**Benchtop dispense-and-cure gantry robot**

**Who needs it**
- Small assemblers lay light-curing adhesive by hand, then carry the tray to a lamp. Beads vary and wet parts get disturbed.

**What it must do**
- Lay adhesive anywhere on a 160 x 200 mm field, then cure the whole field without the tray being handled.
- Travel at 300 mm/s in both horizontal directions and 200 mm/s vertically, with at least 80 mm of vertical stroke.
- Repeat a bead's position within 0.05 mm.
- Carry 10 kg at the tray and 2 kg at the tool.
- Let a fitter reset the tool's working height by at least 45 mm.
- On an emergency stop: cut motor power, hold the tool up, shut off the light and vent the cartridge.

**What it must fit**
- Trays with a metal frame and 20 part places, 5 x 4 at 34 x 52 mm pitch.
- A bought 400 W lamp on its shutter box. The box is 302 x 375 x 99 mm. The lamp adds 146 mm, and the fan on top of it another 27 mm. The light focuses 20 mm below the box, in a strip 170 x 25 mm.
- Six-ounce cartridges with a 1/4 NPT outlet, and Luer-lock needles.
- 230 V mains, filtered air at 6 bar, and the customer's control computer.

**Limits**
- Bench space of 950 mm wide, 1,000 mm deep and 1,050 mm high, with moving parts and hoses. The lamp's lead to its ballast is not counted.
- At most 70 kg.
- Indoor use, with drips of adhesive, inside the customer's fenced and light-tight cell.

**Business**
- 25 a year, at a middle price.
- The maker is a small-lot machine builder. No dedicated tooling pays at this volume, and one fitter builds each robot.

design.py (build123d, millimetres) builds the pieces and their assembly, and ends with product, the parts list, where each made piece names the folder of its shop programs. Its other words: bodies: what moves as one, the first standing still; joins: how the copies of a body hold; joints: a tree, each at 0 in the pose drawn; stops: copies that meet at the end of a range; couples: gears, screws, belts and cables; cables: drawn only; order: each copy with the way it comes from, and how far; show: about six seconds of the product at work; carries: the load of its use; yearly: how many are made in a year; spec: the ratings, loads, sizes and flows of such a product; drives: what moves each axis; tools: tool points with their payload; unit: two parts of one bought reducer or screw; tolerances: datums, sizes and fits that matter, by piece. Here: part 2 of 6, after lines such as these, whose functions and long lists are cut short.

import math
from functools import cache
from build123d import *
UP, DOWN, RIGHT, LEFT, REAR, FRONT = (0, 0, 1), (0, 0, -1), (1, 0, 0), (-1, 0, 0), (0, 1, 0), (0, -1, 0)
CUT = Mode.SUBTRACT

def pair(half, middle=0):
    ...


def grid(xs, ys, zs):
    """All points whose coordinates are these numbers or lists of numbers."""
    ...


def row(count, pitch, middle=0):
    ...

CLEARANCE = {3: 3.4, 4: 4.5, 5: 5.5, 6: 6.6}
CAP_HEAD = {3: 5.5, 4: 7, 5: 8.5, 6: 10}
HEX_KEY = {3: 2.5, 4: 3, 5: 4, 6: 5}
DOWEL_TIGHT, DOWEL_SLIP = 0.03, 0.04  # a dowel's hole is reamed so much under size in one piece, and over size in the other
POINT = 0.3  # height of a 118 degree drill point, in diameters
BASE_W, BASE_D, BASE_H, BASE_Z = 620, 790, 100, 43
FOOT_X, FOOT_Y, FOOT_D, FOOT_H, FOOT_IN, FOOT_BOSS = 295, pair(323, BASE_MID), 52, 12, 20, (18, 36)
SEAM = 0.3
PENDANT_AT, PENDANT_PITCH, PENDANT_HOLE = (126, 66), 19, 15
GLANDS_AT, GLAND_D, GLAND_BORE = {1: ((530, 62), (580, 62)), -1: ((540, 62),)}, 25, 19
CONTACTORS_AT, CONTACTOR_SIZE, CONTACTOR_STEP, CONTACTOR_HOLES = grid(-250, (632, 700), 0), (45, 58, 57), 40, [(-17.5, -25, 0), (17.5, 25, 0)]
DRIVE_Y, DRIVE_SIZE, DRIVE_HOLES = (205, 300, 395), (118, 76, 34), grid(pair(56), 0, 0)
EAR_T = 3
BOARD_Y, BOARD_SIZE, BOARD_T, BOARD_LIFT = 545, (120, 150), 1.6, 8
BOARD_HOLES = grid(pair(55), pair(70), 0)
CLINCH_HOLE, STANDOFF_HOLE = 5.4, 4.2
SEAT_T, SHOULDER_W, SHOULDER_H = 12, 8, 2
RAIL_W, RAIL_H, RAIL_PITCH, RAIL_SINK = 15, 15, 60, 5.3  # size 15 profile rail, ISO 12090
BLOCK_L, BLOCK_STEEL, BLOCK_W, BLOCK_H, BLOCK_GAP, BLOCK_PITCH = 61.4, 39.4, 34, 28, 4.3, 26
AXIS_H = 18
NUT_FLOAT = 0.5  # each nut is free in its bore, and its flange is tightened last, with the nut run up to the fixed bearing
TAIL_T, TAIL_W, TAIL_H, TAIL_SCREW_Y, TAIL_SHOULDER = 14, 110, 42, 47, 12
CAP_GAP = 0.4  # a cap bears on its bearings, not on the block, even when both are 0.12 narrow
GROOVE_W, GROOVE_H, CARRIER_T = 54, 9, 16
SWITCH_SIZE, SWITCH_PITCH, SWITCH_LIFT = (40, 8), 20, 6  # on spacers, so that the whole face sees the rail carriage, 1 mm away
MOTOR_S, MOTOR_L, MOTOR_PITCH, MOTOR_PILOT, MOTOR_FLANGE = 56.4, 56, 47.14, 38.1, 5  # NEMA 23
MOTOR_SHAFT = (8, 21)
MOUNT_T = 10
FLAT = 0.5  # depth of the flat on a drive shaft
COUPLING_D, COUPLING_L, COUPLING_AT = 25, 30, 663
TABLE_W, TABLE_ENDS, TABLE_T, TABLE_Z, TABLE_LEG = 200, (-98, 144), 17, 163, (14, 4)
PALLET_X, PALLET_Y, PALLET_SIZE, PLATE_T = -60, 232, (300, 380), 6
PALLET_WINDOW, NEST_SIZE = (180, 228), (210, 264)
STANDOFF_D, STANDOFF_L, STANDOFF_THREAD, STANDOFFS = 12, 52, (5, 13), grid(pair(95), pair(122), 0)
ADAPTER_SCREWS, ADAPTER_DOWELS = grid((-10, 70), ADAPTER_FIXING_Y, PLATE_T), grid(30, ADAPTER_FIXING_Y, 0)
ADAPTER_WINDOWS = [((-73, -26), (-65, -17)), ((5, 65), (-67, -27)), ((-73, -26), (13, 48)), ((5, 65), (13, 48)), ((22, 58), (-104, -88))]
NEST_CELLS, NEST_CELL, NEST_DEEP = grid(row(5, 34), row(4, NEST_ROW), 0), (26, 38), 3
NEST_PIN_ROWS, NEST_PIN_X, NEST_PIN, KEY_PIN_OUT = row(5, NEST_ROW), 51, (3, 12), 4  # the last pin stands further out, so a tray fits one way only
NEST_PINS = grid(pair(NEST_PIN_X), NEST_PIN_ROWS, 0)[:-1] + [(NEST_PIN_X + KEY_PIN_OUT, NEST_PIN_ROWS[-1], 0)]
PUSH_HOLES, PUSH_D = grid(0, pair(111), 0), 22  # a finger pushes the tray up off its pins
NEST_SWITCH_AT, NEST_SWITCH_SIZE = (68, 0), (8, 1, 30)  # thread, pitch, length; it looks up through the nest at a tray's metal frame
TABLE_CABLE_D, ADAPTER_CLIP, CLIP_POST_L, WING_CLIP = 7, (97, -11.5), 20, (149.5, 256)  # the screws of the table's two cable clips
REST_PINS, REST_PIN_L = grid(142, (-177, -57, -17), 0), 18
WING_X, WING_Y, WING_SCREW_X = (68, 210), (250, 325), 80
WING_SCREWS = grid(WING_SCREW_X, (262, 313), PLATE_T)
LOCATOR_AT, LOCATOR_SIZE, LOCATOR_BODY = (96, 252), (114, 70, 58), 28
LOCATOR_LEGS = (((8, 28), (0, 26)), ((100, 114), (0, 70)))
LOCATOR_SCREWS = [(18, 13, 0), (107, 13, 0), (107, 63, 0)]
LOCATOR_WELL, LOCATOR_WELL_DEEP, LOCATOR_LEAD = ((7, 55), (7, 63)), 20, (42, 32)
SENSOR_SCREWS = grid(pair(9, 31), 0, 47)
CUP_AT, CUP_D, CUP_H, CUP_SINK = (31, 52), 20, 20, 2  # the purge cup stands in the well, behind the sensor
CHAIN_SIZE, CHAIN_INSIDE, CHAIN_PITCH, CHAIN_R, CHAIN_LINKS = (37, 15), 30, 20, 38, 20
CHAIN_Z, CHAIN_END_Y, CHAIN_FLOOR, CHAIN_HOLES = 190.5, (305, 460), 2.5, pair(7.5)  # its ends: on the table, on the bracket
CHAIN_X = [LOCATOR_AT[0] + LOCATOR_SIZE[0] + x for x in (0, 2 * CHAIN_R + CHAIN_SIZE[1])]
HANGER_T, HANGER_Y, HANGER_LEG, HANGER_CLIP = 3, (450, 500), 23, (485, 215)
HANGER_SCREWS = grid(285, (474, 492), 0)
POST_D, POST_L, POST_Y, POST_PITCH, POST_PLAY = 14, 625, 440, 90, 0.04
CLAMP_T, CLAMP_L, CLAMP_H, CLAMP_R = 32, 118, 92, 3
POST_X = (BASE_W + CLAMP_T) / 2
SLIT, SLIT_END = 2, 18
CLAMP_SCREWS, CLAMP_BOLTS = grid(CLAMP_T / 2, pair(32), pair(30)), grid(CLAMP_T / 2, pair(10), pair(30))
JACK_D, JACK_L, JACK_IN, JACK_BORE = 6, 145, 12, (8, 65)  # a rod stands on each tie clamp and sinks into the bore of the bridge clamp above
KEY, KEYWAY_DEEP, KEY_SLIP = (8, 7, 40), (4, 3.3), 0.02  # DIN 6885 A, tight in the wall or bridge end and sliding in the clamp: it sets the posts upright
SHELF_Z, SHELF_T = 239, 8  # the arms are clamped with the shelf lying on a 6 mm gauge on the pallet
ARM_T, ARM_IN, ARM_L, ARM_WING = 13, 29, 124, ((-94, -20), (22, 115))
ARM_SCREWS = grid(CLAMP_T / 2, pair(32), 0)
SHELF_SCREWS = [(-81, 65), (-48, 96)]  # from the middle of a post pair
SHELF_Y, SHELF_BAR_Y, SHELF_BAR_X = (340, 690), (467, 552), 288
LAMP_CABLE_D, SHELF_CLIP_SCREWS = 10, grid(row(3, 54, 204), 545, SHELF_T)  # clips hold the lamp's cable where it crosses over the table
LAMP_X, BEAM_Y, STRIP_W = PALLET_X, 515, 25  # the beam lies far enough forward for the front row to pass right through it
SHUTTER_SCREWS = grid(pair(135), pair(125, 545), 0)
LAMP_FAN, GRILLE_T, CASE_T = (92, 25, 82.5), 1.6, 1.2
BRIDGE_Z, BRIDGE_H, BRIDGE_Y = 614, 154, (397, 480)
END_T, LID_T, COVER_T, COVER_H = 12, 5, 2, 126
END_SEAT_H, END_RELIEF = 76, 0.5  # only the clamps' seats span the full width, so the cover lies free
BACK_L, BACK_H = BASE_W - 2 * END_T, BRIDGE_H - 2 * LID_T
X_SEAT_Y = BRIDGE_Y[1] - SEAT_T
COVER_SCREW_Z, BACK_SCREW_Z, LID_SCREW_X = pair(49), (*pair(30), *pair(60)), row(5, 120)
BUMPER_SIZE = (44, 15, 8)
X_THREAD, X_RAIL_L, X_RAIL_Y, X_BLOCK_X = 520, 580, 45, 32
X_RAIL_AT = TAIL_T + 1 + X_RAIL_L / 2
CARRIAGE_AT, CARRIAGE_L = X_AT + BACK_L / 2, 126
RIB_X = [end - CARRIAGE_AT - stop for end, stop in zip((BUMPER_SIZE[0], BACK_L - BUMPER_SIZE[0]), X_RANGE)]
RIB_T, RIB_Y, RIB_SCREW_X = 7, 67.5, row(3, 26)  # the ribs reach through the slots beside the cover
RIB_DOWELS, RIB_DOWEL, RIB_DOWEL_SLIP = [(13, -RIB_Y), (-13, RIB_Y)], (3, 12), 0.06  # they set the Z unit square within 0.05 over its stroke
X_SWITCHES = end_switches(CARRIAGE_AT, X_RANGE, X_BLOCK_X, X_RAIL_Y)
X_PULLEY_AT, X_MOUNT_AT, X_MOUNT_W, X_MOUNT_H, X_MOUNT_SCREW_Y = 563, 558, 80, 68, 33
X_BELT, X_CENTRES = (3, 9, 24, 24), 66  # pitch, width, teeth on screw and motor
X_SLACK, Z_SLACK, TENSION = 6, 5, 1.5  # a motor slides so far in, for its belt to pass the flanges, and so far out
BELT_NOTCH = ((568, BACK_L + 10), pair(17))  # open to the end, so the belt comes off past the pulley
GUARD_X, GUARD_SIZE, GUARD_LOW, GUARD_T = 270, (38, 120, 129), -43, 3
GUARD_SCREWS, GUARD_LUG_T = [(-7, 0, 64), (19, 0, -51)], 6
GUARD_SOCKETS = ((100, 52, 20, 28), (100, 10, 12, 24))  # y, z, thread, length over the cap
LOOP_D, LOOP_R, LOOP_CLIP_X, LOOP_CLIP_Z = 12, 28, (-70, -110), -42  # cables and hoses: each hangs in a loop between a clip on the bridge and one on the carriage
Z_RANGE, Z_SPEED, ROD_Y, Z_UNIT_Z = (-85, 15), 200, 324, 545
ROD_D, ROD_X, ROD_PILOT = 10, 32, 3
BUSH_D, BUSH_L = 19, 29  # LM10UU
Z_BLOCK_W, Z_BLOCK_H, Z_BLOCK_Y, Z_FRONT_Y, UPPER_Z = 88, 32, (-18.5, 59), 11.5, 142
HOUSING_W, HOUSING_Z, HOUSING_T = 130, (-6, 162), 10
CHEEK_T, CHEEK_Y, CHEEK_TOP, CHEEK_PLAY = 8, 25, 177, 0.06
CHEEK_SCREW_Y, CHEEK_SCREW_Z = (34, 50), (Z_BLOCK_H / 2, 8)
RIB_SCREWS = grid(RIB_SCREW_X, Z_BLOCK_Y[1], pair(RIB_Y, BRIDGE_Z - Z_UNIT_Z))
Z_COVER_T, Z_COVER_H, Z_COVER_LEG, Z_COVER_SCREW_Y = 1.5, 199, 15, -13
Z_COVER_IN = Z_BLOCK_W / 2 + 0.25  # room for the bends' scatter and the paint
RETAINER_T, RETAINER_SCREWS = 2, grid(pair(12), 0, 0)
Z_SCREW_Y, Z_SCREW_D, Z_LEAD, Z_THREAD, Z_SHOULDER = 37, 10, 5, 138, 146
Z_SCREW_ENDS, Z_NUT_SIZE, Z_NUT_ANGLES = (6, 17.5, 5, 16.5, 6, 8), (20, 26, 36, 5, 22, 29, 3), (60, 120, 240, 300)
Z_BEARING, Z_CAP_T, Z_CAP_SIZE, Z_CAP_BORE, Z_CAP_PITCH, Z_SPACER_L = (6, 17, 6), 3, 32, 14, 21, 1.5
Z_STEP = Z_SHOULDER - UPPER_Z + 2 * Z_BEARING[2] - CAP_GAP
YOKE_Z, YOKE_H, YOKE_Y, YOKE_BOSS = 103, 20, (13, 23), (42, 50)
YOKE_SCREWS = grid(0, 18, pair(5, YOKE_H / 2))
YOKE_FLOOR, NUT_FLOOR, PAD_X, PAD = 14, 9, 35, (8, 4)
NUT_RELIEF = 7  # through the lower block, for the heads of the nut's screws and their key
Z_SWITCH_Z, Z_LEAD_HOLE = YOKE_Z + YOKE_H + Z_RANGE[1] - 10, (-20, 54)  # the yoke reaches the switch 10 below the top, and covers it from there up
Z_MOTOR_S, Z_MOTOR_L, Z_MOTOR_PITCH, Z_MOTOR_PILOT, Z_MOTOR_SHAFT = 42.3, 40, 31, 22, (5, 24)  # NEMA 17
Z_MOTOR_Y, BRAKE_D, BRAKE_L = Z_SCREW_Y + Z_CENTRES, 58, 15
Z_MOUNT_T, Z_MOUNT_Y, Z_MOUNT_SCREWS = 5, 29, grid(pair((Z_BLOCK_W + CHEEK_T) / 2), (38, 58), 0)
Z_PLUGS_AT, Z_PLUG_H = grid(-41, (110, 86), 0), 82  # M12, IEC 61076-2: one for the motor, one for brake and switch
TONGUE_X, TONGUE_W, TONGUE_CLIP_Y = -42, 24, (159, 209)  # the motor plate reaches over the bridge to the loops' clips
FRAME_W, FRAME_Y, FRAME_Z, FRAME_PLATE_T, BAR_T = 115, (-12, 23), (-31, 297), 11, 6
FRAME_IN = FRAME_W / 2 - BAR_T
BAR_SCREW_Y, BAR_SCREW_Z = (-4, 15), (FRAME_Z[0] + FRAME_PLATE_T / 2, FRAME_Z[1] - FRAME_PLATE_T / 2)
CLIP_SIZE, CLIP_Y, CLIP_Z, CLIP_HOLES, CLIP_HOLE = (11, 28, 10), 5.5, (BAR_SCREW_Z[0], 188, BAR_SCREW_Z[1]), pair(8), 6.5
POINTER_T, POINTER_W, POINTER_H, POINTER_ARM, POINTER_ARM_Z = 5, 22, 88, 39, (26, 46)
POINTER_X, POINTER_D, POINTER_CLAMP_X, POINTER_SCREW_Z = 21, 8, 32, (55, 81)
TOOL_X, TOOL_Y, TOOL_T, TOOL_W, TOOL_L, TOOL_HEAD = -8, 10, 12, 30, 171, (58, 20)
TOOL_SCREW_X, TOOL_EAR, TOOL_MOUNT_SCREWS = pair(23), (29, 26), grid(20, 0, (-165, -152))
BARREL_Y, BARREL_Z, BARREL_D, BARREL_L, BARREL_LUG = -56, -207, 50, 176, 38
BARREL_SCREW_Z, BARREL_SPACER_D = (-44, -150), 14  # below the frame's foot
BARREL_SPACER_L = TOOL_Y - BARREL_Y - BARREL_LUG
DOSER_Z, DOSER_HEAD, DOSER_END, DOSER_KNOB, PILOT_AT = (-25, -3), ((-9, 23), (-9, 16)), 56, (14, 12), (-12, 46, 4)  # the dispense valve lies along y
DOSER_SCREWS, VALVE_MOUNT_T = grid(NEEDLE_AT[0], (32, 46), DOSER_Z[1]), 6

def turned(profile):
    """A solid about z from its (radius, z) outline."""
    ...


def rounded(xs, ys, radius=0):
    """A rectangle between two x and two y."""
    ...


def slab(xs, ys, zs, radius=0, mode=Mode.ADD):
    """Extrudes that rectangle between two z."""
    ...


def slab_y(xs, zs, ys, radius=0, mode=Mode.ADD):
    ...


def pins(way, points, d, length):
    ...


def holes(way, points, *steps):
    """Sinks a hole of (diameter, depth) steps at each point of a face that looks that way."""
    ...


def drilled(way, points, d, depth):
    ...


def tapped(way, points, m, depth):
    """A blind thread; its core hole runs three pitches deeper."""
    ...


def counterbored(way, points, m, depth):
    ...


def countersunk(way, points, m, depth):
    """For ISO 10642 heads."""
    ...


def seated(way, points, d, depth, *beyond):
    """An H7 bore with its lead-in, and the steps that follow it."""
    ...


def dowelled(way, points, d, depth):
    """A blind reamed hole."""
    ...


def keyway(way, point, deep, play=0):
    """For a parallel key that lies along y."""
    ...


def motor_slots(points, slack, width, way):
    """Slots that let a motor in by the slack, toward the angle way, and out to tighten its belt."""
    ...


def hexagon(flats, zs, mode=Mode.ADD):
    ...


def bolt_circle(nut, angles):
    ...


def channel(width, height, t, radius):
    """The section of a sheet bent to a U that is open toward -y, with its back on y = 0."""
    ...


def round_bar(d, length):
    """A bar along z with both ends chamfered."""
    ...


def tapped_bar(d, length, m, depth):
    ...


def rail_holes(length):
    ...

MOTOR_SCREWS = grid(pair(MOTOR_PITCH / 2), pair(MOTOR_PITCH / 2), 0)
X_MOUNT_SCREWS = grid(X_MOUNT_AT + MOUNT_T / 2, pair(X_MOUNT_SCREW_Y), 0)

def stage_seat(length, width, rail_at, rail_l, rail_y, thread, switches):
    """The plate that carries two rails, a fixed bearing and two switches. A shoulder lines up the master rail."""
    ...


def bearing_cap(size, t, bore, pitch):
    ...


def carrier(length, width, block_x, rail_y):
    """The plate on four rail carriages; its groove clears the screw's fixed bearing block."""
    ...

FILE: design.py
def make_adapter_plate():
    with BuildPart() as plate:
        with BuildSketch():
            RectangleRounded(*NEST_SIZE, 3)
            for xs, ys in ADAPTER_WINDOWS:
                add(rounded(xs, ys, 4), mode=CUT)
        extrude(amount=PLATE_T)
        countersunk(DOWN, STANDOFFS, 5, PLATE_T)
        drilled(UP, ADAPTER_SCREWS, CLEARANCE[5], PLATE_T)
        seated(DOWN, ADAPTER_DOWELS, 4 + DOWEL_SLIP, PLATE_T)
        drilled(UP, [(*ADAPTER_CLIP, PLATE_T)], 4, PLATE_T)
    return plate.part


def make_standoff():
    return tapped_bar(STANDOFF_D, STANDOFF_L, *STANDOFF_THREAD)


def make_nest():
    with BuildPart() as nest:
        slab(pair(NEST_SIZE[0] / 2), pair(NEST_SIZE[1] / 2), (0, PLATE_T), 3)
        with BuildSketch(Plane.XY.offset(PLATE_T)):
            with Locations(*NEST_CELLS):
                RectangleRounded(*NEST_CELL, 3.5)
        extrude(amount=-NEST_DEEP, mode=CUT)
        drilled(DOWN, STANDOFFS, CLEARANCE[5], PLATE_T)
        drilled(DOWN, PUSH_HOLES, PUSH_D, PLATE_T)
        seated(UP, [(x, y, PLATE_T) for x, y, _ in NEST_PINS], NEST_PIN[0] - DOWEL_TIGHT, PLATE_T)
        drilled(DOWN, [(*NEST_SWITCH_AT, 0)], NEST_SWITCH_SIZE[0], PLATE_T)
    return nest.part


def make_pallet():
    with BuildPart() as pallet:
        with BuildSketch():
            RectangleRounded(*PALLET_SIZE, 1.5)
            RectangleRounded(*PALLET_WINDOW, 5, mode=CUT)
        extrude(amount=PLATE_T)
        countersunk(UP, [(x, y, PLATE_T) for x, y, _ in STANDOFFS], 5, PLATE_T)
        drilled(DOWN, REST_PINS, 4, PLATE_T)
    return pallet.part


WING_LOCATOR_SCREWS = [(LOCATOR_AT[0] + x, LOCATOR_AT[1] + y, 0) for x, y, _ in LOCATOR_SCREWS]


def make_wing_plate():
    with BuildPart() as plate:
        slab(WING_X, WING_Y, (0, PLATE_T), 1.5)
        drilled(UP, WING_SCREWS, CLEARANCE[5], PLATE_T)
        drilled(UP, [(*WING_CLIP, PLATE_T)], 4, PLATE_T)
        countersunk(DOWN, WING_LOCATOR_SCREWS, 4, PLATE_T)
    return plate.part


def make_locator_block():
    """The needle dips into its well, where a cross-beam sensor finds the tip."""
    length, width, height = LOCATOR_SIZE
    with BuildPart() as block:
        slab((0, length), (0, width), (height - LOCATOR_BODY, height))
        for xs, ys in LOCATOR_LEGS:
            slab(xs, ys, (0, height - LOCATOR_BODY))
        slab(*LOCATOR_WELL, (height - LOCATOR_WELL_DEEP, height), 4.5, CUT)
        drilled(UP, [(*LOCATOR_LEAD, height - LOCATOR_WELL_DEEP)], 14, LOCATOR_BODY - LOCATOR_WELL_DEEP)  # way out for the sensor's lead
        holes(UP, [(*CUP_AT, height - LOCATOR_WELL_DEEP)], (CUP_D + 0.5, 0), (CUP_D + 0.5, CUP_SINK), (12, CUP_SINK), (12, LOCATOR_BODY - LOCATOR_WELL_DEEP))  # the cup is pushed out from below
        tapped(DOWN, LOCATOR_SCREWS, 4, 12)
        tapped(RIGHT, grid(length, CHAIN_END_Y[0] - LOCATOR_AT[1], [CHAIN_Z - TABLE_Z - PLATE_T + z for z in CHAIN_HOLES]), 3, 7)
        drilled(FRONT, SENSOR_SCREWS, CLEARANCE[4], LOCATOR_WELL[1][0])
    return block.part


# ================================================================ Posts and lamp shelf
def make_post():
    return round_bar(POST_D - POST_PLAY, POST_L)


def grip_posts(length, height, screws, m, inner):
    """Two bores for the posts, each slit from the end, and the screws that draw the outer jaws shut."""
    for way in (-1, 1):
        seated((0, 0, way), grid(0, pair(POST_PITCH / 2), way * height / 2), POST_D, height)
        slab(pair(SLIT / 2), (way * SLIT_END, way * length / 2), pair(height / 2), mode=CUT)
    if inner > CLAMP_T / 2:
        drilled(RIGHT, screws, CLEARANCE[m], CLAMP_T / 2)
        tapped(RIGHT, [(-SLIT / 2, y, z) for _, y, z in screws], m, 15)
    else:
        counterbored(RIGHT, screws, m, CLAMP_T / 2)
        drilled(RIGHT, [(0, y, z) for _, y, z in screws], m, inner)


def make_post_clamp():
    with BuildPart() as clamp:
        slab(pair(CLAMP_T / 2), pair(CLAMP_L / 2), pair(CLAMP_H / 2), CLAMP_R)
        grip_posts(CLAMP_L, CLAMP_H, CLAMP_SCREWS, 6, CLAMP_T / 2)
        counterbored(RIGHT, CLAMP_BOLTS, 6, CLAMP_T)
        keyway(LEFT, (-CLAMP_T / 2, 0, 0), KEYWAY_DEEP[1], KEY_SLIP)
        holes(DOWN, [(0, 0, -CLAMP_H / 2)], (JACK_BORE[0], 0), JACK_BORE, (0, JACK_BORE[1] + POINT * JACK_BORE[0]))  # used in the bridge clamps
        tapped(UP, [(0, 0, CLAMP_H / 2)], JACK_D, JACK_IN + 2)  # used in the tie clamps
    return clamp.part


def make_shelf_arm():
    """Drawn for the right side; turned over, it serves on the left."""
    with BuildPart() as arm:
        with BuildSketch() as outline:
            add(rounded((-ARM_IN, CLAMP_T / 2), pair(ARM_L / 2)))
            add(rounded(*ARM_WING))
            fillet([v for v in outline.vertices() if (v.X, v.Y) in ((-ARM_IN, ARM_WING[1][0]), (ARM_WING[0][1], ARM_L / 2))], 8.5)
        extrude(amount=ARM_T / 2, both=True)
        grip_posts(ARM_L, ARM_T, ARM_SCREWS, 5, ARM_IN)
        drilled(UP, [(x, y, ARM_T / 2) for x, y in SHELF_SCREWS], 5, ARM_T)
        drilled(UP, [(x - POST_X, y - POST_Y, ARM_T / 2) for x, y, _ in HANGER_SCREWS], 4, ARM_T)
    return arm.part


HANGER_TOP, HANGER_FOOT = SHELF_Z - ARM_T, CHAIN_Z - CHAIN_SIZE[0] / 2
HANGER_THREADS = grid(CHAIN_X[1], CHAIN_END_Y[1], [CHAIN_Z + z for z in CHAIN_HOLES])


def make_carrier_bracket():
    """An angle under the right shelf arm; it holds the carrier's fixed end, and the lamp's cable on its back."""
    x, t = CHAIN_X[1], HANGER_T
    with BuildPart() as bracket:
        with BuildSketch(Plane.XZ.offset(-HANGER_Y[0])):
            add(rounded((0, x + t), (0, HANGER_TOP), 2 * t))
            add(rounded((0, x), (0, HANGER_TOP - t), t), mode=CUT)
            add(rounded((x - HANGER_LEG, x + t), (HANGER_FOOT, HANGER_TOP)), mode=Mode.INTERSECT)
        extrude(amount=HANGER_Y[1] - HANGER_Y[0], dir=REAR)
        drilled(UP, [(a, b, HANGER_TOP) for a, b, _ in HANGER_SCREWS], CLEARANCE[4], t)
        drilled(LEFT, HANGER_THREADS, 3, t)
        drilled(RIGHT, [(x + t, *HANGER_CLIP)], 4, t)
    return bracket.part


SHELF_ARM_SCREWS = [(side * (POST_X + x), POST_Y + y, SHELF_T) for side in (-1, 1) for x, y in SHELF_SCREWS]


def make_lamp_shelf():
    with BuildPart() as shelf:
        with BuildSketch() as outline:
            add(rounded(pair(PALLET_SIZE[0] / 2, LAMP_X), SHELF_Y))
            add(rounded(pair(SHELF_BAR_X), SHELF_BAR_Y))
            fillet(outline.vertices(), 4)
            for ys in ((415, 445), pair(45, BEAM_Y), (585, 665)):  # the beam passes through the middle window
                add(rounded(pair(105, LAMP_X), ys, 10), mode=CUT)
        extrude(amount=SHELF_T)
        drilled(UP, SHELF_ARM_SCREWS, CLEARANCE[5], SHELF_T)
        drilled(UP, SHELF_CLIP_SCREWS, 4, SHELF_T)
        countersunk(DOWN, [(LAMP_X + x, y, 0) for x, y, _ in SHUTTER_SCREWS], 4, SHELF_T)
    return shelf.part


# ================================================================ Bridge
END_BACK_SCREWS = grid(END_T, X_SEAT_Y + SEAT_T / 2 - POST_Y, BACK_SCREW_Z)
END_TAIL_SCREWS = grid(END_T, X_SEAT_Y - AXIS_H - POST_Y, pair(TAIL_SCREW_Y))
COVER_SCREWS = grid(pair((BASE_W - END_T) / 2), -COVER_T, COVER_SCREW_Z)
LID_SCREWS = grid(LID_SCREW_X, -SEAT_T / 2, LID_T)
X_LEAD_HOLES = [(x + 50 * way, y + 3, 0) for (x, y, _), way in zip(X_SWITCHES, (1, -1))]
GUARD_BACK_SCREWS = [(GUARD_X + x + BACK_L / 2, z, -SEAT_T) for x, _, z in GUARD_SCREWS]


def make_bridge_back():
    with BuildPart() as back:
        add(stage_seat(BACK_L, BACK_H, X_RAIL_AT, X_RAIL_L, X_RAIL_Y, X_THREAD, X_SWITCHES))
        for x in row(3, 162, 272):  # lightened between the rails
            slab(pair(76, x), pair(31), (-7, 0), 10, CUT)
        slab(*BELT_NOTCH, (-SEAT_T, 0), 4.5, CUT)
        counterbored(UP, X_MOUNT_SCREWS, 5, SEAT_T)
        drilled(UP, X_LEAD_HOLES, 8, SEAT_T)  # ways for the switches' leads
        tapped(DOWN, GUARD_BACK_SCREWS, 4, 7.5)
        drilled(UP, grid([BACK_L / 2 + x for x in LOOP_CLIP_X], LOOP_CLIP_Z, 0), 4, SEAT_T)
        for way, x in ((LEFT, 0), (RIGHT, BACK_L)):
            tapped(way, grid(x, BACK_SCREW_Z, -SEAT_T / 2), 5, 11)
        for way, y in ((FRONT, -BACK_H / 2), (REAR, BACK_H / 2)):
            tapped(way, grid([BACK_L / 2 + x for x in LID_SCREW_X], y, -SEAT_T / 2), 4, 9)
    return back.part


def make_bridge_end():
    """The inner face lies on x = 0, and the origin on the clamp's key."""
    ys = [y - POST_Y for y in BRIDGE_Y]
    with BuildPart() as end:
        slab((0, END_T - END_RELIEF), ys, pair(BRIDGE_H / 2))
        slab((0, END_T), ys, pair(END_SEAT_H / 2))
        counterbored(RIGHT, END_BACK_SCREWS, 5, END_T)
        counterbored(RIGHT, END_TAIL_SCREWS, 6, END_T)
        drilled(RIGHT, [(END_T, y, z) for _, y, z in CLAMP_BOLTS], 6, END_T)
        keyway(RIGHT, (END_T, 0, 0), KEYWAY_DEEP[0])
        tapped(FRONT, grid(END_T / 2, BRIDGE_Y[0] - POST_Y, COVER_SCREW_Z), 4, 10)
    return end.part


def make_bridge_lid():
    """The rear edge lies on y = 0."""
    with BuildPart() as lid:
        slab(pair(BACK_L / 2 - SEAM), (BRIDGE_Y[0] - BRIDGE_Y[1], 0), (0, LID_T))
        countersunk(UP, LID_SCREWS, 4, LID_T)
    return lid.part


def make_bridge_cover():
    """The inner face lies on y = 0. Unscrewed, its left end springs past the post clamp, and it slides out from behind the Z unit."""
    with BuildPart() as cover:
        slab(pair(BASE_W / 2 - END_RELIEF), (-COVER_T, 0), pair(COVER_H / 2))
        drilled(FRONT, COVER_SCREWS, CLEARANCE[4], COVER_T)
    return cover.part


def make_x_bumper():
    with BuildPart() as bumper:
        slab(pair(BUMPER_SIZE[0] / 2), (0, BUMPER_SIZE[1]), (0, BUMPER_SIZE[2]), 1)
    return bumper.part


RIB_H = X_SEAT_Y - BLOCK_H - ROD_Y - Z_BLOCK_Y[1] - HOUSING_T


def make_x_carriage_plate():
    with BuildPart() as carriage:
        add(carrier(CARRIAGE_L, 2 * RIB_Y + RIB_T, X_BLOCK_X, X_RAIL_Y))
        for y in pair(RIB_Y):
            slab(RIB_X, pair(RIB_T / 2, y), (CARRIER_T, RIB_H))
        tapped(UP, grid(RIB_SCREW_X, pair(RIB_Y), RIB_H), 4, 12)
        dowelled(UP, [(x, y, RIB_H) for x, y in RIB_DOWELS], RIB_DOWEL[0] - DOWEL_TIGHT, RIB_DOWEL[1] / 2)
    return carriage.part


X_MOTOR_Y = X_CENTRES - AXIS_H - SEAT_T  # from the bridge's back


def make_x_motor_plate():
    """Stands on the bridge's back with its edge y = 0. The motor slides in its slots to tighten the belt."""
    with BuildPart() as plate:
        with BuildSketch(Plane.YZ):
            add(rounded((0, X_MOUNT_H), pair(X_MOUNT_W / 2)))
            add(motor_slots([(X_MOTOR_Y, 0)], X_SLACK, MOTOR_PILOT + 0.4, 180), mode=CUT)
            add(motor_slots([(X_MOTOR_Y + y, z) for y, z, _ in MOTOR_SCREWS], X_SLACK, CLEARANCE[4], 180), mode=CUT)
        extrude(amount=MOUNT_T)
        tapped(FRONT, grid(MOUNT_T / 2, 0, pair(X_MOUNT_SCREW_Y)), 5, 12)
    return plate.part


def make_belt_guard():
    """Covers the X belt and holds the bridge's two service sockets."""
    (w, d, h), t = GUARD_SIZE, GUARD_T
    zs = (GUARD_LOW, GUARD_LOW + h)
    with BuildPart() as guard:
        slab((0, w), (0, d), zs)
        fillet(guard.edges().filter_by(Axis.X).group_by(Axis.Y)[-1], 16)
        fillet(guard.faces().sort_by(Axis.X)[-1].edges().filter_by_position(Axis.Y, 1, d), 3)
        extrude(Plane.YZ.offset(t) * rounded((-20, d - t), (zs[0] + t, zs[1] - t), 13), amount=w - 2 * t, mode=CUT)
        slab((0, w - t), (0, t), (BACK_H / 2 - 2, zs[1]))  # shut above the bridge's top
        slab((0, t), (0, X_MOUNT_H - 2), (zs[0] + t, X_MOUNT_W / 2 - 2), mode=CUT)  # open toward the motor plate
        for x, _, z in GUARD_SCREWS:
            slab_y(pair(8, x), pair(9, z), (0, GUARD_LUG_T), 1)
        drilled(FRONT, GUARD_SCREWS, CLEARANCE[4], GUARD_LUG_T)
        for y, z, thread, _ in GUARD_SOCKETS:
            drilled(RIGHT, [(w, y, z)], thread + 0.4, t)
        drilled(DOWN, [(w / 2 - 2, 85, zs[0])], 10, t)  # way in for the sockets' cables
    return guard.part


# ================================================================ Z unit
CHEEK_SCREWS = grid(Z_BLOCK_W / 2 + CHEEK_T, CHEEK_SCREW_Y, (CHEEK_SCREW_Z[0], UPPER_Z + CHEEK_SCREW_Z[1]))
Z_COVER_SCREWS = grid(Z_COVER_IN + Z_COVER_T, Z_COVER_SCREW_Y, (Z_BLOCK_H / 2, UPPER_Z + Z_BLOCK_H / 2))
Z_CAP_SCREWS = grid(pair(Z_CAP_PITCH / 2), pair(Z_CAP_PITCH / 2), 0)
Z_MOTOR_SCREWS = grid(pair(Z_MOTOR_PITCH / 2), pair(Z_MOTOR_PITCH / 2, Z_MOTOR_Y), 0)
TOOL_SCREWS = grid([TOOL_X + x for x in TOOL_SCREW_X], TOOL_Y + TOOL_T / 2, 0)
BAR_SCREWS = grid(BAR_T, BAR_SCREW_Y, BAR_SCREW_Z)
BAR_YOKE_SCREWS = [(BAR_T, y, YOKE_Z + z) for _, y, z in YOKE_SCREWS]
POINTER_Y = FRAME_Y[0] + POINTER_W / 2
HOUSING_DOWELS = [(x, Z_BLOCK_Y[1] + HOUSING_T, BRIDGE_Z - Z_UNIT_Z + z) for x, z in RIB_DOWELS]
Z_NUT_SCREWS = [(x, Z_SCREW_Y + y) for y, x in bolt_circle(Z_NUT_SIZE, Z_NUT_ANGLES)]


def on_side(side, points):
    return [(side * x, y, z) for x, y, z in points]


def make_z_housing():
    back = (Z_BLOCK_Y[1], Z_BLOCK_Y[1] + HOUSING_T)
    with BuildPart() as housing:
        slab(pair(HOUSING_W / 2), back, HOUSING_Z)
        for side in (-1, 1):
            slab((side * (Z_BLOCK_W / 2 + CHEEK_PLAY), side * (Z_BLOCK_W / 2 + CHEEK_T)), (CHEEK_Y, back[1]), (HOUSING_Z[0], CHEEK_TOP))
            drilled((side, 0, 0), on_side(side, CHEEK_SCREWS), CLEARANCE[4], CHEEK_T)  # the blocks are lined up on the rods before these are tightened
        fillet([e for e in housing.edges().filter_by(Axis.Y) if abs(e.center().Z - HOUSING_Z[1]) < 0.01 and abs(e.center().X) < HOUSING_W / 2 - 1], 8.5)
        counterbored(FRONT, RIB_SCREWS, 4, HOUSING_T)
        seated(REAR, HOUSING_DOWELS, RIB_DOWEL[0] + RIB_DOWEL_SLIP, HOUSING_T)
        drilled(FRONT, grid(pair(SWITCH_PITCH / 2), back[0], Z_SWITCH_Z), 3, HOUSING_T)
        tapped(UP, [(x, y, CHEEK_TOP) for x, y, _ in Z_MOUNT_SCREWS], 4, 9)
    return housing.part


def z_block(screw_z):
    """What both blocks share: seats for two ball bushes, and threads for the housing and the cover."""
    half = Z_BLOCK_W / 2
    with BuildPart() as block:
        slab(pair(half), Z_BLOCK_Y, (0, Z_BLOCK_H), 2)
        seated(UP, grid(pair(ROD_X), 0, Z_BLOCK_H), BUSH_D, BUSH_L, (ROD_D + 3, BUSH_L), (ROD_D + 3, Z_BLOCK_H))
        tapped(UP, [(x, y, Z_BLOCK_H) for x, y, _ in RETAINER_SCREWS], 3, 8)
        for side in (-1, 1):
            tapped((side, 0, 0), grid(side * half, CHEEK_SCREW_Y, screw_z), 4, 10)
            tapped((side, 0, 0), [(side * half, Z_COVER_SCREW_Y, Z_BLOCK_H / 2)], 3, 8)
    return block.part


def make_lower_block():
    with BuildPart() as block:
        add(z_block(CHEEK_SCREW_Z[0]))
        slab(pair(Z_BLOCK_W / 2), (Z_FRONT_Y, YOKE_Y[1] + 1.5), (YOKE_FLOOR, Z_BLOCK_H), mode=CUT)  # the yoke and the nut sink in here
        slab(pair(YOKE_BOSS[0] / 2 + 3), (Z_FRONT_Y + 2, YOKE_BOSS[1] + 3), (NUT_FLOOR, Z_BLOCK_H), 4.5, CUT)
        for x in pair(YOKE_BOSS[0] / 2 + 3):
            slab(pair(4, x), (Z_FRONT_Y, YOKE_Y[1] + 5), (YOKE_FLOOR, Z_BLOCK_H), mode=CUT)
        fillet([e for e in block.edges().filter_by(Axis.Z) if abs(e.center().Y - YOKE_Y[1] - 5) < 0.01 and abs(e.center().X) > YOKE_BOSS[0] / 2 + 5], 3.2)
        seated(UP, [(0, Z_SCREW_Y, NUT_FLOOR)], Z_BEARING[1], NUT_FLOOR)
        drilled(UP, [(x, y, NUT_FLOOR) for x, y in Z_NUT_SCREWS], NUT_RELIEF, NUT_FLOOR)
    return block.part


def make_upper_block():
    seat = 2 * Z_BEARING[2] - CAP_GAP
    with BuildPart() as block:
        add(z_block(CHEEK_SCREW_Z[1]))
        slab(pair(Z_BLOCK_W / 2), (Z_FRONT_Y, Z_BLOCK_Y[1]), (Z_STEP, Z_BLOCK_H), mode=CUT)
        seated(UP, [(0, Z_SCREW_Y, Z_STEP)], Z_BEARING[1], seat, (Z_CAP_BORE, seat), (Z_CAP_BORE, Z_STEP))
        tapped(UP, [(x, Z_SCREW_Y + y, Z_STEP) for x, y, _ in Z_CAP_SCREWS], 3, 8)
        drilled(UP, [(*Z_LEAD_HOLE, Z_STEP)], 7, Z_STEP)
    return block.part


def make_bush_retainer():
    with BuildPart() as plate:
        slab(pair(Z_BLOCK_W / 2 - 2), pair(Z_FRONT_Y - 0.5), (0, RETAINER_T), 4)
        drilled(DOWN, grid(pair(ROD_X), 0, 0), ROD_D + 3, RETAINER_T)
        drilled(DOWN, RETAINER_SCREWS, CLEARANCE[3], RETAINER_T)
    return plate.part


def make_z_bearing_cap():
    return bearing_cap(Z_CAP_SIZE, Z_CAP_T, Z_CAP_BORE, Z_CAP_PITCH)


def make_yoke():
    """Ties the Z nut to both side bars of the frame."""
    with BuildPart() as yoke:
        with BuildSketch() as outline:
            add(rounded(pair(FRAME_IN), YOKE_Y))
            add(rounded(pair(YOKE_BOSS[0] / 2), (YOKE_Y[0], YOKE_BOSS[1])))
            fillet(outline.vertices().filter_by_position(Axis.X, -FRAME_IN + 1, FRAME_IN - 1), 4.5)
        extrude(amount=YOKE_H)
        seated(DOWN, [(0, Z_SCREW_Y, 0)], Z_NUT_SIZE[0] + NUT_FLOAT, YOKE_H)
        tapped(DOWN, [(x, y, 0) for x, y in Z_NUT_SCREWS], 3, 9)
        for side in (-1, 1):
            tapped((side, 0, 0), [(side * FRAME_IN, y, z) for _, y, z in YOKE_SCREWS], 3, 11)
    return yoke.part

def make_z_motor_plate():
    """It slides under its four screws to tighten the belt."""
    with BuildPart() as plate:
        with BuildSketch():
            add(rounded(pair(Z_BLOCK_W / 2 + CHEEK_T + 2), (Z_MOUNT_Y, Z_MOTOR_Y + 24), 3))
            add(rounded(pair(TONGUE_W / 2, TONGUE_X), (Z_MOTOR_Y, TONGUE_CLIP_Y[1] + 9), 3))
            add(motor_slots(Z_MOUNT_SCREWS, Z_SLACK, CLEARANCE[4], 90), mode=CUT)
            add(rounded(pair(12), (0, Z_SCREW_Y + Z_SLACK + 12), 10), mode=CUT)  # clears the screw's pulley
        extrude(amount=Z_MOUNT_T)
        drilled(DOWN, [(0, Z_MOTOR_Y, 0)], Z_MOTOR_PILOT + 0.3, Z_MOUNT_T)
        drilled(DOWN, Z_MOTOR_SCREWS, CLEARANCE[3], Z_MOUNT_T)
        drilled(DOWN, Z_PLUGS_AT, 12.2, Z_MOUNT_T)
        drilled(DOWN, grid(TONGUE_X, TONGUE_CLIP_Y, 0), 4, Z_MOUNT_T)
    return plate.part


def make_z_cover():
    with BuildPart() as cover:
        section = Plane((0, Z_BLOCK_Y[0] - Z_COVER_T, 0), x_dir=LEFT, z_dir=UP)
        extrude(section * channel(2 * (Z_COVER_IN + Z_COVER_T), Z_COVER_LEG, Z_COVER_T, Z_COVER_T), amount=Z_COVER_H, dir=UP)
        for side in (-1, 1):
            drilled((side, 0, 0), on_side(side, Z_COVER_SCREWS), CLEARANCE[3], Z_COVER_T)
    return cover.part


def make_z_frame_plate():
    """Foot and head of the moving frame; the outer face lies on z = 0."""
    with BuildPart() as plate:
        slab(pair(FRAME_IN), FRAME_Y, (0, FRAME_PLATE_T))
        seated(UP, grid(pair(ROD_X), 0, FRAME_PLATE_T), ROD_D, ROD_PILOT)
        countersunk(DOWN, grid(pair(ROD_X), 0, 0), 5, FRAME_PLATE_T)
        drilled(DOWN, TOOL_SCREWS, 4, FRAME_PLATE_T)
        for side in (-1, 1):
            tapped((side, 0, 0), grid(side * FRAME_IN, BAR_SCREW_Y, FRAME_PLATE_T / 2), 4, 8)
    return plate.part


def side_bar(side, threads, m):
    """The inner face lies on x = 0."""
    with BuildPart() as bar:
        slab((0, side * BAR_T), FRAME_Y, FRAME_Z)
        countersunk((side, 0, 0), on_side(side, BAR_SCREWS), 4, BAR_T)
        drilled((side, 0, 0), on_side(side, BAR_YOKE_SCREWS), CLEARANCE[3], BAR_T)
        drilled((-side, 0, 0), threads, m, BAR_T)
    return bar.part


def make_left_side_bar():
    return side_bar(-1, grid(0, POINTER_Y, POINTER_SCREW_Z), 4)


def make_right_side_bar():
    return side_bar(1, grid(0, CLIP_Y, CLIP_Z), 3)


def make_hose_clip():
    with BuildPart() as clip:
        slab((0, CLIP_SIZE[0]), pair(CLIP_SIZE[1] / 2), pair(CLIP_SIZE[2] / 2), 1.5)
        drilled(UP, grid(CLIP_SIZE[0] / 2, CLIP_HOLES, CLIP_SIZE[2] / 2), CLIP_HOLE, CLIP_SIZE[2])
        counterbored(RIGHT, [(CLIP_SIZE[0], 0, 0)], 3, CLIP_SIZE[0])
    return clip.part


POINTER_CLAMP_SCREW = [(-POINTER_CLAMP_X, -POINTER_W / 2, sum(POINTER_ARM_Z) / 2)]


def make_pointer_bracket():
    """Its face on the left bar lies on x = 0."""
    with BuildPart() as bracket:
        with BuildSketch(Plane.XZ) as outline:
            add(rounded((-POINTER_T, 0), (0, POINTER_H)))
            add(rounded((-POINTER_ARM, 0), POINTER_ARM_Z))
            fillet([v for v in outline.vertices() if v.X == -POINTER_T and v.Y in POINTER_ARM_Z], 4.5)
        extrude(amount=POINTER_W / 2, both=True)
        seated(UP, [(-POINTER_X, 0, POINTER_ARM_Z[1])], POINTER_D, POINTER_ARM_Z[1] - POINTER_ARM_Z[0])
        slab((-POINTER_ARM, -POINTER_X + POINTER_D / 2 + 3), pair(SLIT / 2), POINTER_ARM_Z, mode=CUT)
        drilled(FRONT, POINTER_CLAMP_SCREW, 4, POINTER_W)
        drilled(FRONT, POINTER_CLAMP_SCREW, CLEARANCE[4], POINTER_W / 2)
        drilled(LEFT, grid(-POINTER_T, 0, POINTER_SCREW_Z), CLEARANCE[4], POINTER_T)
    return bracket.part


def make_tool_bracket():
    """Hangs under the frame's foot, with its top on z = 0 and its front on y = 0."""
    with BuildPart() as bracket:
        with BuildSketch(Plane.XZ) as outline:
            add(rounded(pair(TOOL_HEAD[0] / 2), (-TOOL_HEAD[1], 0)))
            add(rounded(pair(TOOL_W / 2), (-TOOL_L, 0)))
            add(rounded((0, TOOL_EAR[0]), (-TOOL_L, TOOL_EAR[1] - TOOL_L)))
            fillet([v for v in outline.vertices() if abs(v.X) == TOOL_W / 2 and v.Y > -TOOL_L], 4.5)
        extrude(amount=-TOOL_T)
        drilled(UP, grid(TOOL_SCREW_X, TOOL_T / 2, 0), CLEARANCE[4], TOOL_HEAD[1])
        drilled(FRONT, grid(0, 0, BARREL_SCREW_Z), CLEARANCE[5], TOOL_T)
        drilled(FRONT, TOOL_MOUNT_SCREWS, 4, TOOL_T)
    return bracket.part


TOOL_FACE = TOOL_Y - BARREL_Y  # from the barrel's axis
VALVE_MOUNT_SCREWS = [(x, TOOL_FACE - VALVE_MOUNT_T, FRAME_Z[0] + z - BARREL_Z) for x, _, z in TOOL_MOUNT_SCREWS]


def make_valve_mount():
    """Hangs the dispense valve on the tool bracket; its origin is the barrel's foot"""
    low = DOSER_Z[1]
    with BuildPart() as mount:
        slab((4, TOOL_EAR[0]), (26, TOOL_FACE), (low, low + VALVE_MOUNT_T))
        slab((10, TOOL_EAR[0]), (TOOL_FACE - VALVE_MOUNT_T, TOOL_FACE), (low, 30))
        drilled(DOWN, DOSER_SCREWS, CLEARANCE[3], VALVE_MOUNT_T)
        drilled(FRONT, VALVE_MOUNT_SCREWS, CLEARANCE[4], VALVE_MOUNT_T)
    return mount.part


def make_barrel_spacer():
    with BuildPart() as spacer:
        add(round_bar(BARREL_SPACER_D, BARREL_SPACER_L))
        drilled(DOWN, [(0, 0, 0)], CLEARANCE[5], BARREL_SPACER_L)
    return spacer.part


def make_interface_board():
    """Joins the computer's motion card to the drives, switches, valve, shutter and brake"""
    with BuildPart() as board:
        slab(pair(BOARD_SIZE[0] / 2), pair(BOARD_SIZE[1] / 2), (0, BOARD_T))
        drilled(DOWN, BOARD_HOLES, 3.2, BOARD_T)
    return board.part


# ================================================================ Bought: fasteners and bearings
@cache
def make_screw(name):
    """An ISO 4762, 7380, 10642 or 4026 screw; the shank points to -z."""
    kind, size = name.split()
    m, length = (int(v) for v in size[1:].split("x"))
    r, tip = m / 2, 0.12 * m
    head = {"ISO4762": [(r, 0), (CAP_HEAD[m] / 2, 0), (CAP_HEAD[m] / 2, 0.9 * m), (0.45 * CAP_HEAD[m], m)],
            "ISO7380": [(r, 0), (0.95 * m, 0), (0.95 * m, 0.08 * m), (0.75 * m, 0.35 * m), (0.42 * m, 0.55 * m)],
            "ISO10642": [(r, -0.62 * m), (1.12 * m, 0)],
            "ISO4026": [(r, 0)]}[kind]
    top, key = head[-1][1], {"ISO4762": HEX_KEY[m], "ISO4026": m / 2}.get(kind, 0.64 * m)
    with BuildPart() as screw:
        add(turned([(0, -length), (r - tip, -length), (r, tip - length), *head, (0, top)]))
        hexagon(key, (top - 0.4 * m, top), CUT)
    return screw.part


@cache
def make_nut(d, flats, height):
    with BuildPart() as nut:
        hexagon(flats, (0, height))
        drilled(DOWN, [(0, 0, 0)], d, height)
    return nut.part


@cache
def make_lock_nut():
    """ISO 10511 M4."""
    with BuildPart() as nut:
        add(make_nut(4, 7, 3.2))
        add(turned([(2, 3.2), (3.3, 3.2), (2.8, 5), (2, 5)]))
    return nut.part


@cache
def make_ring(bore, outside, width):
    return turned([(bore / 2, 0), (outside / 2, 0), (outside / 2, width), (bore / 2, width)])


@cache
def make_dowel(d, length):
    r, tip = d / 2, d / 10
    return turned([(0, 0), (r - tip, 0), (r, tip), (r, length - tip), (r - tip, length), (0, length)])


def make_key():
    width, height, length = KEY
    with BuildPart() as key:
        with BuildSketch():
            SlotOverall(length, width)
        extrude(amount=height)
        chamfer(key.edges().filter_by(Plane.XY), 0.3)
    return key.part


def make_inner_ring(bearing):
    bore, outside, width = bearing
    return make_ring(bore, bore + 0.32 * (outside - bore), width)


def make_outer_ring(bearing):
    bore, outside, width = bearing
    return make_ring(bore + 0.32 * (outside - bore) + 0.1, outside, width)


def make_e_clip(groove, outside):
    with BuildPart() as clip:
        add(make_ring(groove, outside, 0.7))
        slab((0, outside), pair(0.42 * groove), (0, 0.7), mode=CUT)
    return clip.part


def make_clinch_nut():
    return turned([(2, -0.9), (CLINCH_HOLE / 2, -0.9), (CLINCH_HOLE / 2, 0), (3.95, 0), (3.95, 2), (2, 2)])


# ================================================================ Bought: guides and drives
def rail_section(play):
    w, waist, h = RAIL_W / 2 + play, 5.5 + play, RAIL_H + play
    half = [(w, 0), (w, 6.5), (waist, 8.5), (waist, 10), (w, 12), (w, h)]
    return Plane.YZ * Face(Wire.make_polygon(half + [(-y, z) for y, z in half[::-1]]))


def make_rail(length):
    with BuildPart() as rail:
        extrude(rail_section(0), amount=length / 2, both=True)
        holes(UP, grid(rail_holes(length), 0, RAIL_H), (7.5, 0), (7.5, RAIL_SINK), (4.5, RAIL_SINK), (4.5, RAIL_H))
    return rail.part


BLOCK_THREADS = grid(pair(BLOCK_PITCH / 2), pair(BLOCK_PITCH / 2), BLOCK_H)


def make_rail_carriage():
    with BuildPart() as block:
        slab(pair(BLOCK_STEEL / 2), pair(BLOCK_W / 2), (BLOCK_GAP, BLOCK_H))
        slab(pair(BLOCK_L / 2), pair(BLOCK_W / 2 - 0.5), (BLOCK_GAP, BLOCK_H - 1))  # end caps with wipers
        extrude(rail_section(0.05), amount=BLOCK_L, both=True, mode=CUT)
        drilled(UP, BLOCK_THREADS, 4, 6)
    return block.part


def make_ball_screw(d, thread, ends, bearing, groove):
    """The fixed bearing's shoulder lies on z = 0, with the thread below it."""
    fixed, fixed_l, drive, drive_l, tail, tail_l = ends
    top, clip = fixed_l + drive_l, -thread - bearing[2]
    steps = [(tail, -thread - tail_l), (tail, clip - 0.75), (groove, clip - 0.75), (groove, clip), (tail, clip), (tail, -thread), (d, -thread), (d, 0), (fixed, 0), (fixed, fixed_l), (drive, fixed_l), (drive, top)]
    with BuildPart() as screw:
        add(turned([(0, steps[0][1]), *[(s / 2, z) for s, z in steps], (0, top)]))
        slab((drive / 2 - FLAT, drive), pair(drive), (fixed_l + 1, top), mode=CUT)
    return screw.part


def make_ball_nut(d, nut, angles):
    """The flange seats with its face on z = 0."""
    body, length, flange, t, flats, _, m = nut
    with BuildPart() as part:
        add(make_ring(d, flange, t).moved(Pos(0, 0, -t)))
        slab(pair(flats / 2), pair(flange), (-t, 0), mode=Mode.INTERSECT)
        add(make_ring(d, body - 0.02, length - t))
        drilled(UP, [(x, y, 0) for x, y in bolt_circle(nut, angles)], CLEARANCE[m], t)
    return part.part


def motor_case(side, length, pilot, boss, shaft):
    with BuildPart() as case:
        slab(pair(side / 2), pair(side / 2), (-length, 0))
        chamfer(case.edges().filter_by(Axis.Z), 3)
        pins(UP, [(0, 0, 0)], pilot, boss)
        drilled(UP, [(0, 0, boss)], shaft + 0.06, length + boss - 2)
        drilled(UP, [(0, 0, -10)], 0.62 * side + 0.3, length - 20)
    return case.part


def make_motor_stator():
    with BuildPart() as motor:
        add(motor_case(MOTOR_S, MOTOR_L, MOTOR_PILOT, 1.6, MOTOR_SHAFT[0]))
        for x, y, _ in MOTOR_SCREWS:  # room for the screws behind the flange
            slab(pair(9, x + math.copysign(3.5, x)), pair(9, y + math.copysign(3.5, y)), (-MOTOR_L, -MOTOR_FLANGE), 5, CUT)
        drilled(UP, MOTOR_SCREWS, 5.1, MOTOR_FLANGE)
    return motor.part


Z_MOTOR_THREADS = grid(pair(Z_MOTOR_PITCH / 2), pair(Z_MOTOR_PITCH / 2), 0)


def make_z_motor_stator():
    with BuildPart() as motor:
        add(motor_case(Z_MOTOR_S, Z_MOTOR_L, Z_MOTOR_PILOT, 2, Z_MOTOR_SHAFT[0]))
        drilled(UP, Z_MOTOR_THREADS, 3, 4.5)
    return motor.part


def make_z_brake():
    r = BRAKE_D / 2
    return turned([(0, 0), (r, 0), (r, 4 - BRAKE_L), (r - 1.5, 1.5 - BRAKE_L), (r - 4, -BRAKE_L), (0, -BRAKE_L)])


def make_rotor(side, length, shaft):
    r, drum, out = shaft[0] / 2, 0.31 * side, shaft[1]
    with BuildPart() as rotor:
        add(turned([(0, 2.1 - length), (r, 2.1 - length), (r, 10.1 - length), (drum, 10.1 - length), (drum, -10.1), (r, -10.1), (r, out), (0, out)]))
        slab((r - FLAT, 2 * r), pair(2 * r), (3, out), mode=CUT)
    return rotor.part


def make_coupling():
    with BuildPart() as coupling:
        add(make_ring(MOTOR_SHAFT[0], COUPLING_D, COUPLING_L))
        for z in (10, COUPLING_L - 11):  # between the hubs and the disc pack
            add(make_ring(COUPLING_D - 8, COUPLING_D + 1, 1).moved(Pos(0, 0, z)), mode=CUT)
        for zs in ((0, 10), (COUPLING_L - 10, COUPLING_L)):  # the clamp hubs' slits and screws
            slab(pair(0.5), (0, COUPLING_D), zs, mode=CUT)
            pins(RIGHT, [(-5, 8, sum(zs) / 2)], 3, 10)
    return coupling.part


def pitch_radius(belt, k):
    return belt[0] * belt[2 + k] / (2 * math.pi)


def belt_point(belt, centres, s, out):
    """The point s along the pitch line, clockwise from the top of the first pulley, and out from it."""
    r1, r2 = pitch_radius(belt, 0), pitch_radius(belt, 1)
    a = math.asin((r1 - r2) / centres)
    run, wrap = centres * math.cos(a), r2 * (math.pi - 2 * a)
    if s < 0:
        t = math.pi / 2 - a - s / r1
        return (r1 + out) * math.cos(t), (r1 + out) * math.sin(t)
    if s < run:
        return (r1 + out) * math.sin(a) + s * math.cos(a), (r1 + out) * math.cos(a) - s * math.sin(a)
    if s < run + wrap:
        t = math.pi / 2 - a - (s - run) / r2
        return centres + (r2 + out) * math.cos(t), (r2 + out) * math.sin(t)
    if s < 2 * run + wrap:
        s -= run + wrap
        return centres + (r2 + out) * math.sin(a) - s * math.cos(a), -(r2 + out) * math.cos(a) - s * math.sin(a)
    t = a - math.pi / 2 - (s - 2 * run - wrap) / r1
    return (r1 + out) * math.cos(t), (r1 + out) * math.sin(t)


def belt_teeth(belt, centres):
    return round(2 * centres / belt[0] + (belt[2] + belt[3]) / 2)


def make_belt(belt, centres):
    pitch, width = belt[:2]
    land, back = -0.12 * pitch, 0.22 * pitch
    tooth = [(-0.28, land), (-0.16, land - 0.33 * pitch), (0.16, land - 0.33 * pitch), (0.28, land)]
    inside = [belt_point(belt, centres, (k + u) * pitch, out) for k in range(belt_teeth(belt, centres)) for u, out in tooth]
    r1, r2 = pitch_radius(belt, 0) + back, pitch_radius(belt, 1) + back
    a = math.asin((r1 - r2) / centres)
    p, q = (r1 * math.sin(a), r1 * math.cos(a)), (centres + r2 * math.sin(a), r2 * math.cos(a))
    with BuildLine() as outside:
        Line(p, q)
        ThreePointArc(q, (centres + r2, 0), (q[0], -q[1]))
        Line((q[0], -q[1]), (p[0], -p[1]))
        ThreePointArc((p[0], -p[1]), (-r1, 0), p)
    with BuildPart() as part:
        extrude(Face(outside.wire(), [Wire.make_polygon(inside)]), amount=width / 2, both=True)
    return part.part


HUB_L = 7


def make_pulley(belt, centres, k, bore, hub, m):
    """The k-th pulley of a belt, with its hub's end on z = 0 and a set screw toward +x."""
    pitch, width = belt[:2]
    r, length = pitch_radius(belt, k) - 0.127 * pitch, HUB_L + width + 3
    x, y = belt_point(belt, centres, pitch * math.ceil(k * centres / pitch), 0)
    with BuildPart() as pulley:
        with BuildSketch(Plane.XY.offset(HUB_L)):
            Circle(r)
            with PolarLocations(r, belt[2 + k], math.degrees(math.atan2(y, x - k * centres))):
                Trapezoid(0.8 * pitch, 0.76 * pitch, 75, rotation=90, mode=CUT)
        extrude(amount=length - HUB_L)
        pins(UP, [(0, 0, HUB_L), (0, 0, length - 1)], 2 * r + 4, 1)
        pins(UP, [(0, 0, 0)], hub, HUB_L)
        drilled(DOWN, [(0, 0, 0)], bore, length)
        drilled(RIGHT, [(hub / 2, 0, HUB_L / 2)], m, hub / 2)
    return pulley.part


def make_switch():
    length, side = SWITCH_SIZE
    with BuildPart() as switch:
        slab(pair(length / 2), pair(side / 2), (0, side))
        holes(UP, grid(pair(SWITCH_PITCH / 2), 0, side), (6, 0), (6, 3.2), (3.2, 3.2), (3.2, side))
    return switch.part


def make_stud_part(d, length, m, stud):
    """A round body on z = 0 with a stud below it."""
    return turned([(0, -stud), (m / 2, -stud), (m / 2, 0), (d / 2, 0), (d / 2, length - 0.5), (d / 2 - 0.5, length), (0, length)])


def make_pad(d, height):
    return turned([(0, 0), (d / 2, 0), (0.4 * d, height), (0, height)])


def make_foot():
    r, top = FOOT_D / 2, BASE_Z + FOOT_IN
    return turned([(0, 0), (r, 0), (r, FOOT_H - 4), (r - 3, FOOT_H - 1), (9, FOOT_H + 1), (8, FOOT_H + 4), (5, FOOT_H + 4), (5, top), (0, top)])


def make_eye():
    with BuildPart() as eye:
        add(make_stud_part(9, 3, 4, 11))
        with Locations(Location((0, 0, 8), (90, 0, 0))):
            Torus(5.5, 1.75)
    return eye.part


# ================================================================ Bought: electrics
def make_supply(size, threads, m):
    """Its terminals stand on a step at the rear end"""
    w, l, h, terminals = size
    with BuildPart() as supply:
        slab(pair(w / 2), pair(l / 2), (0, h))
        slab(pair(w / 2 - 2), (l / 2 - 16, l / 2), (h / 2, h), mode=CUT)
        for x in row(7, w / 9):
            slab(pair(1.5, x), pair(l / 2 - 22, -8), (h - 1, h), mode=CUT)
        pins(UP, grid(row(terminals, 9.5), l / 2 - 8, h / 2), 6.5, 2.5)
        drilled(DOWN, threads, m, 5)
    return supply.part


def make_module(size, fins):
    """A cased drive or relay on two ears, with plug-in terminals along its left end"""
    w, l, h = size
    with BuildPart() as module:
        slab(pair(w / 2), pair(l / 2), (0, EAR_T))
        slab(pair(w / 2 - 10), pair(l / 2), (0, h))
        slab((10 - w / 2, 22 - w / 2), pair(l / 2 - 3), (h - 8, h), mode=CUT)
        for y in row(fins, 8):
            slab((28 - w / 2, w / 2 - 10), pair(2.5, y), (h - 8, h), mode=CUT)
        for x, _, _ in DRIVE_HOLES:
            with BuildSketch(), Locations((1.05 * x, 0)):
                SlotCenterToCenter(abs(0.1 * x), CLEARANCE[4])
            extrude(amount=EAR_T, mode=CUT)
    return module.part


def make_contactor():
    """Its terminals stand on a step at each end"""
    w, l, h = CONTACTOR_SIZE
    with BuildPart() as contactor:
        slab(pair(w / 2), pair(l / 2), (0, EAR_T))
        slab(pair(w / 2), pair(20), (0, CONTACTOR_STEP - 2))
        slab(pair(w / 2), pair(10), (0, h), 1)
        pins(UP, grid(row(5, 8.5), pair(15), CONTACTOR_STEP - 2), 6, 2)
        drilled(DOWN, CONTACTOR_HOLES, CLEARANCE[4], EAR_T)
    return contactor.part


def fan_holes(fan):
    return grid(pair(fan[2] / 2), pair(fan[2] / 2), fan[1])


def make_fan_frame(fan):
    side, depth, _ = fan
    with BuildPart() as frame:
        for zs in ((0, 4), (depth - 4, depth)):
            slab(pair(side / 2), pair(side / 2), zs, 4)
        pins(UP, [(0, 0, 0)], side - 0.5, depth)
        pins(DOWN, fan_holes(fan), 7, depth)
        drilled(DOWN, [(0, 0, 0)], side - 4, depth)
        pins(UP, [(0, 0, 0)], 0.4 * side, 3)
        slab(pair(side / 2 - 1), pair(2), (0, 2.5))
        slab(pair(2), pair(side / 2 - 1), (0, 2.5))
        drilled(UP, fan_holes(fan), 4.3, depth)
    return frame.part


def make_fan_rotor(fan):
    side, depth, _ = fan
    with BuildPart() as rotor:
        pins(UP, [(0, 0, 3)], 0.4 * side, depth - 4)
        for k in range(7):
            with Locations(Rot(0, 0, k * 360 / 7) * Location((0.3 * side, 0, depth / 2 + 1), (50, 0, 0))):
                Box(0.28 * side, 0.9 * depth, 1.2)
    return rotor.part


def make_fan_grille(fan):
    """Rings of wire on two crossed spokes, drawn square"""
    with BuildPart() as grille:
        for d in row(5, 16, 54):
            add(make_ring(d - GRILLE_T, d + GRILLE_T, GRILLE_T))
        with Locations(Rot(0, 0, 45), Rot(0, 0, -45)):
            Box(math.sqrt(2) * fan[2], GRILLE_T, GRILLE_T, align=(Align.CENTER, Align.CENTER, Align.MIN))
        eyes = [(x, y, 0) for x, y, _ in fan_holes(fan)]
        pins(UP, eyes, 8, GRILLE_T)
        drilled(DOWN, eyes, CLEARANCE[4], GRILLE_T)
    return grille.part


def make_button_body(bezel, height):
    """A 22 mm operator; the bezel seats on z = 0."""
    return turned([(0, -18), (11, -18), (11, 0), (bezel / 2, 0), (bezel / 2, height - 1), (bezel / 2 - 1, height), (12, height), (12, 4), (0, 4)])


def make_button_cap(height):
    return turned([(0, 4), (11.9, 4), (11.9, height - 1.5), (10.5, height), (0, height)])


def make_mushroom():
    with BuildPart() as head:
        with BuildSketch(Plane.XZ):
            with BuildLine():
                Polyline((0, 26), (0, 4), (11.9, 4), (11.9, 16), (20, 16), (20, 20))
                ThreePointArc((20, 20), (10.5, 24.5), (0, 26))
            make_face()
        revolve(axis=Axis.Z)
    return head.part


def make_contact_block():
    with BuildPart() as block:
        slab(pair(15), pair(18), (-50, -12))
        drilled(UP, [(0, 0, -12)], 22, 6)  # its collar clips onto the operator
        for y in pair(13):
            slab(pair(15), pair(5, y), (-50, -40), mode=CUT)
    return block.part


def make_socket(thread, length, behind):
    """A round panel socket, its flange on z = 0, with its cap."""
    r = thread / 2
    return turned([(0, -behind), (r, -behind), (r, 0), (r + 2, 0), (r + 2, 2), (r + 0.5, 2), (r + 0.5, 4), (r + 1.5, 4), (r + 1.5, length - 2), (r - 0.5, length), (0, length)])


def make_z_socket():
    """M12 x 1 on both sides of its flange."""
    return turned([(0, -10), (6, -10), (6, 0), (8, 0), (8, 2), (6, 2), (6, 12), (0, 12)])


def make_z_plug():
    """Its coupling ring screws onto the socket, and its gland takes one cable of 4 to 8 mm."""
    return turned([(0, 12), (6, 12), (6, 4), (7.5, 4), (7.5, 34), (6, 35), (6, 56), (7.5, 57), (7.5, 61), (7, 62), (7, 74), (5.5, Z_PLUG_H), (0, Z_PLUG_H)])


def make_gland():
    r, bore = GLAND_D / 2, GLAND_BORE / 2
    with BuildPart() as gland:
        hexagon(GLAND_D + 4, (0, 5))
        add(turned([(bore, -11), (r, -11), (r, 5), (r + 1.5, 5), (r + 1.5, 15), (bore + 1, 19), (bore, 19)]))
        drilled(DOWN, [(0, 0, 0)], GLAND_BORE, 5)
    return gland.part


def make_flanged_socket(flange, body, behind, mouth, screws):
    """A rectangular panel socket on z = 0."""
    with BuildPart() as socket:
        slab(pair(flange[0] / 2), pair(flange[1] / 2), (0, 2), 4)
        slab(pair(body[0] / 2 - 0.3), pair(body[1] / 2 - 0.3), (-behind, 4), 2.5)
        for ys in mouth:
            slab(pair(body[0] / 2 - 2), ys, (-4, 4), 1.5, CUT)
        drilled(DOWN, grid(pair(screws / 2), 0, 0), CLEARANCE[3], 2)
    return socket.part


def make_pendant_socket():
    with BuildPart() as socket:
        slab(pair(13), pair(13), (0, 2), 3)
        add(turned([(0, -16), (7, -16), (7, 2), (9, 2), (9, 8), (10, 8), (10, 19), (7.5, 19), (7.5, 10), (0, 10)]))
        drilled(DOWN, grid(pair(PENDANT_PITCH / 2), pair(PENDANT_PITCH / 2), 0), CLEARANCE[3], 2)
    return socket.part
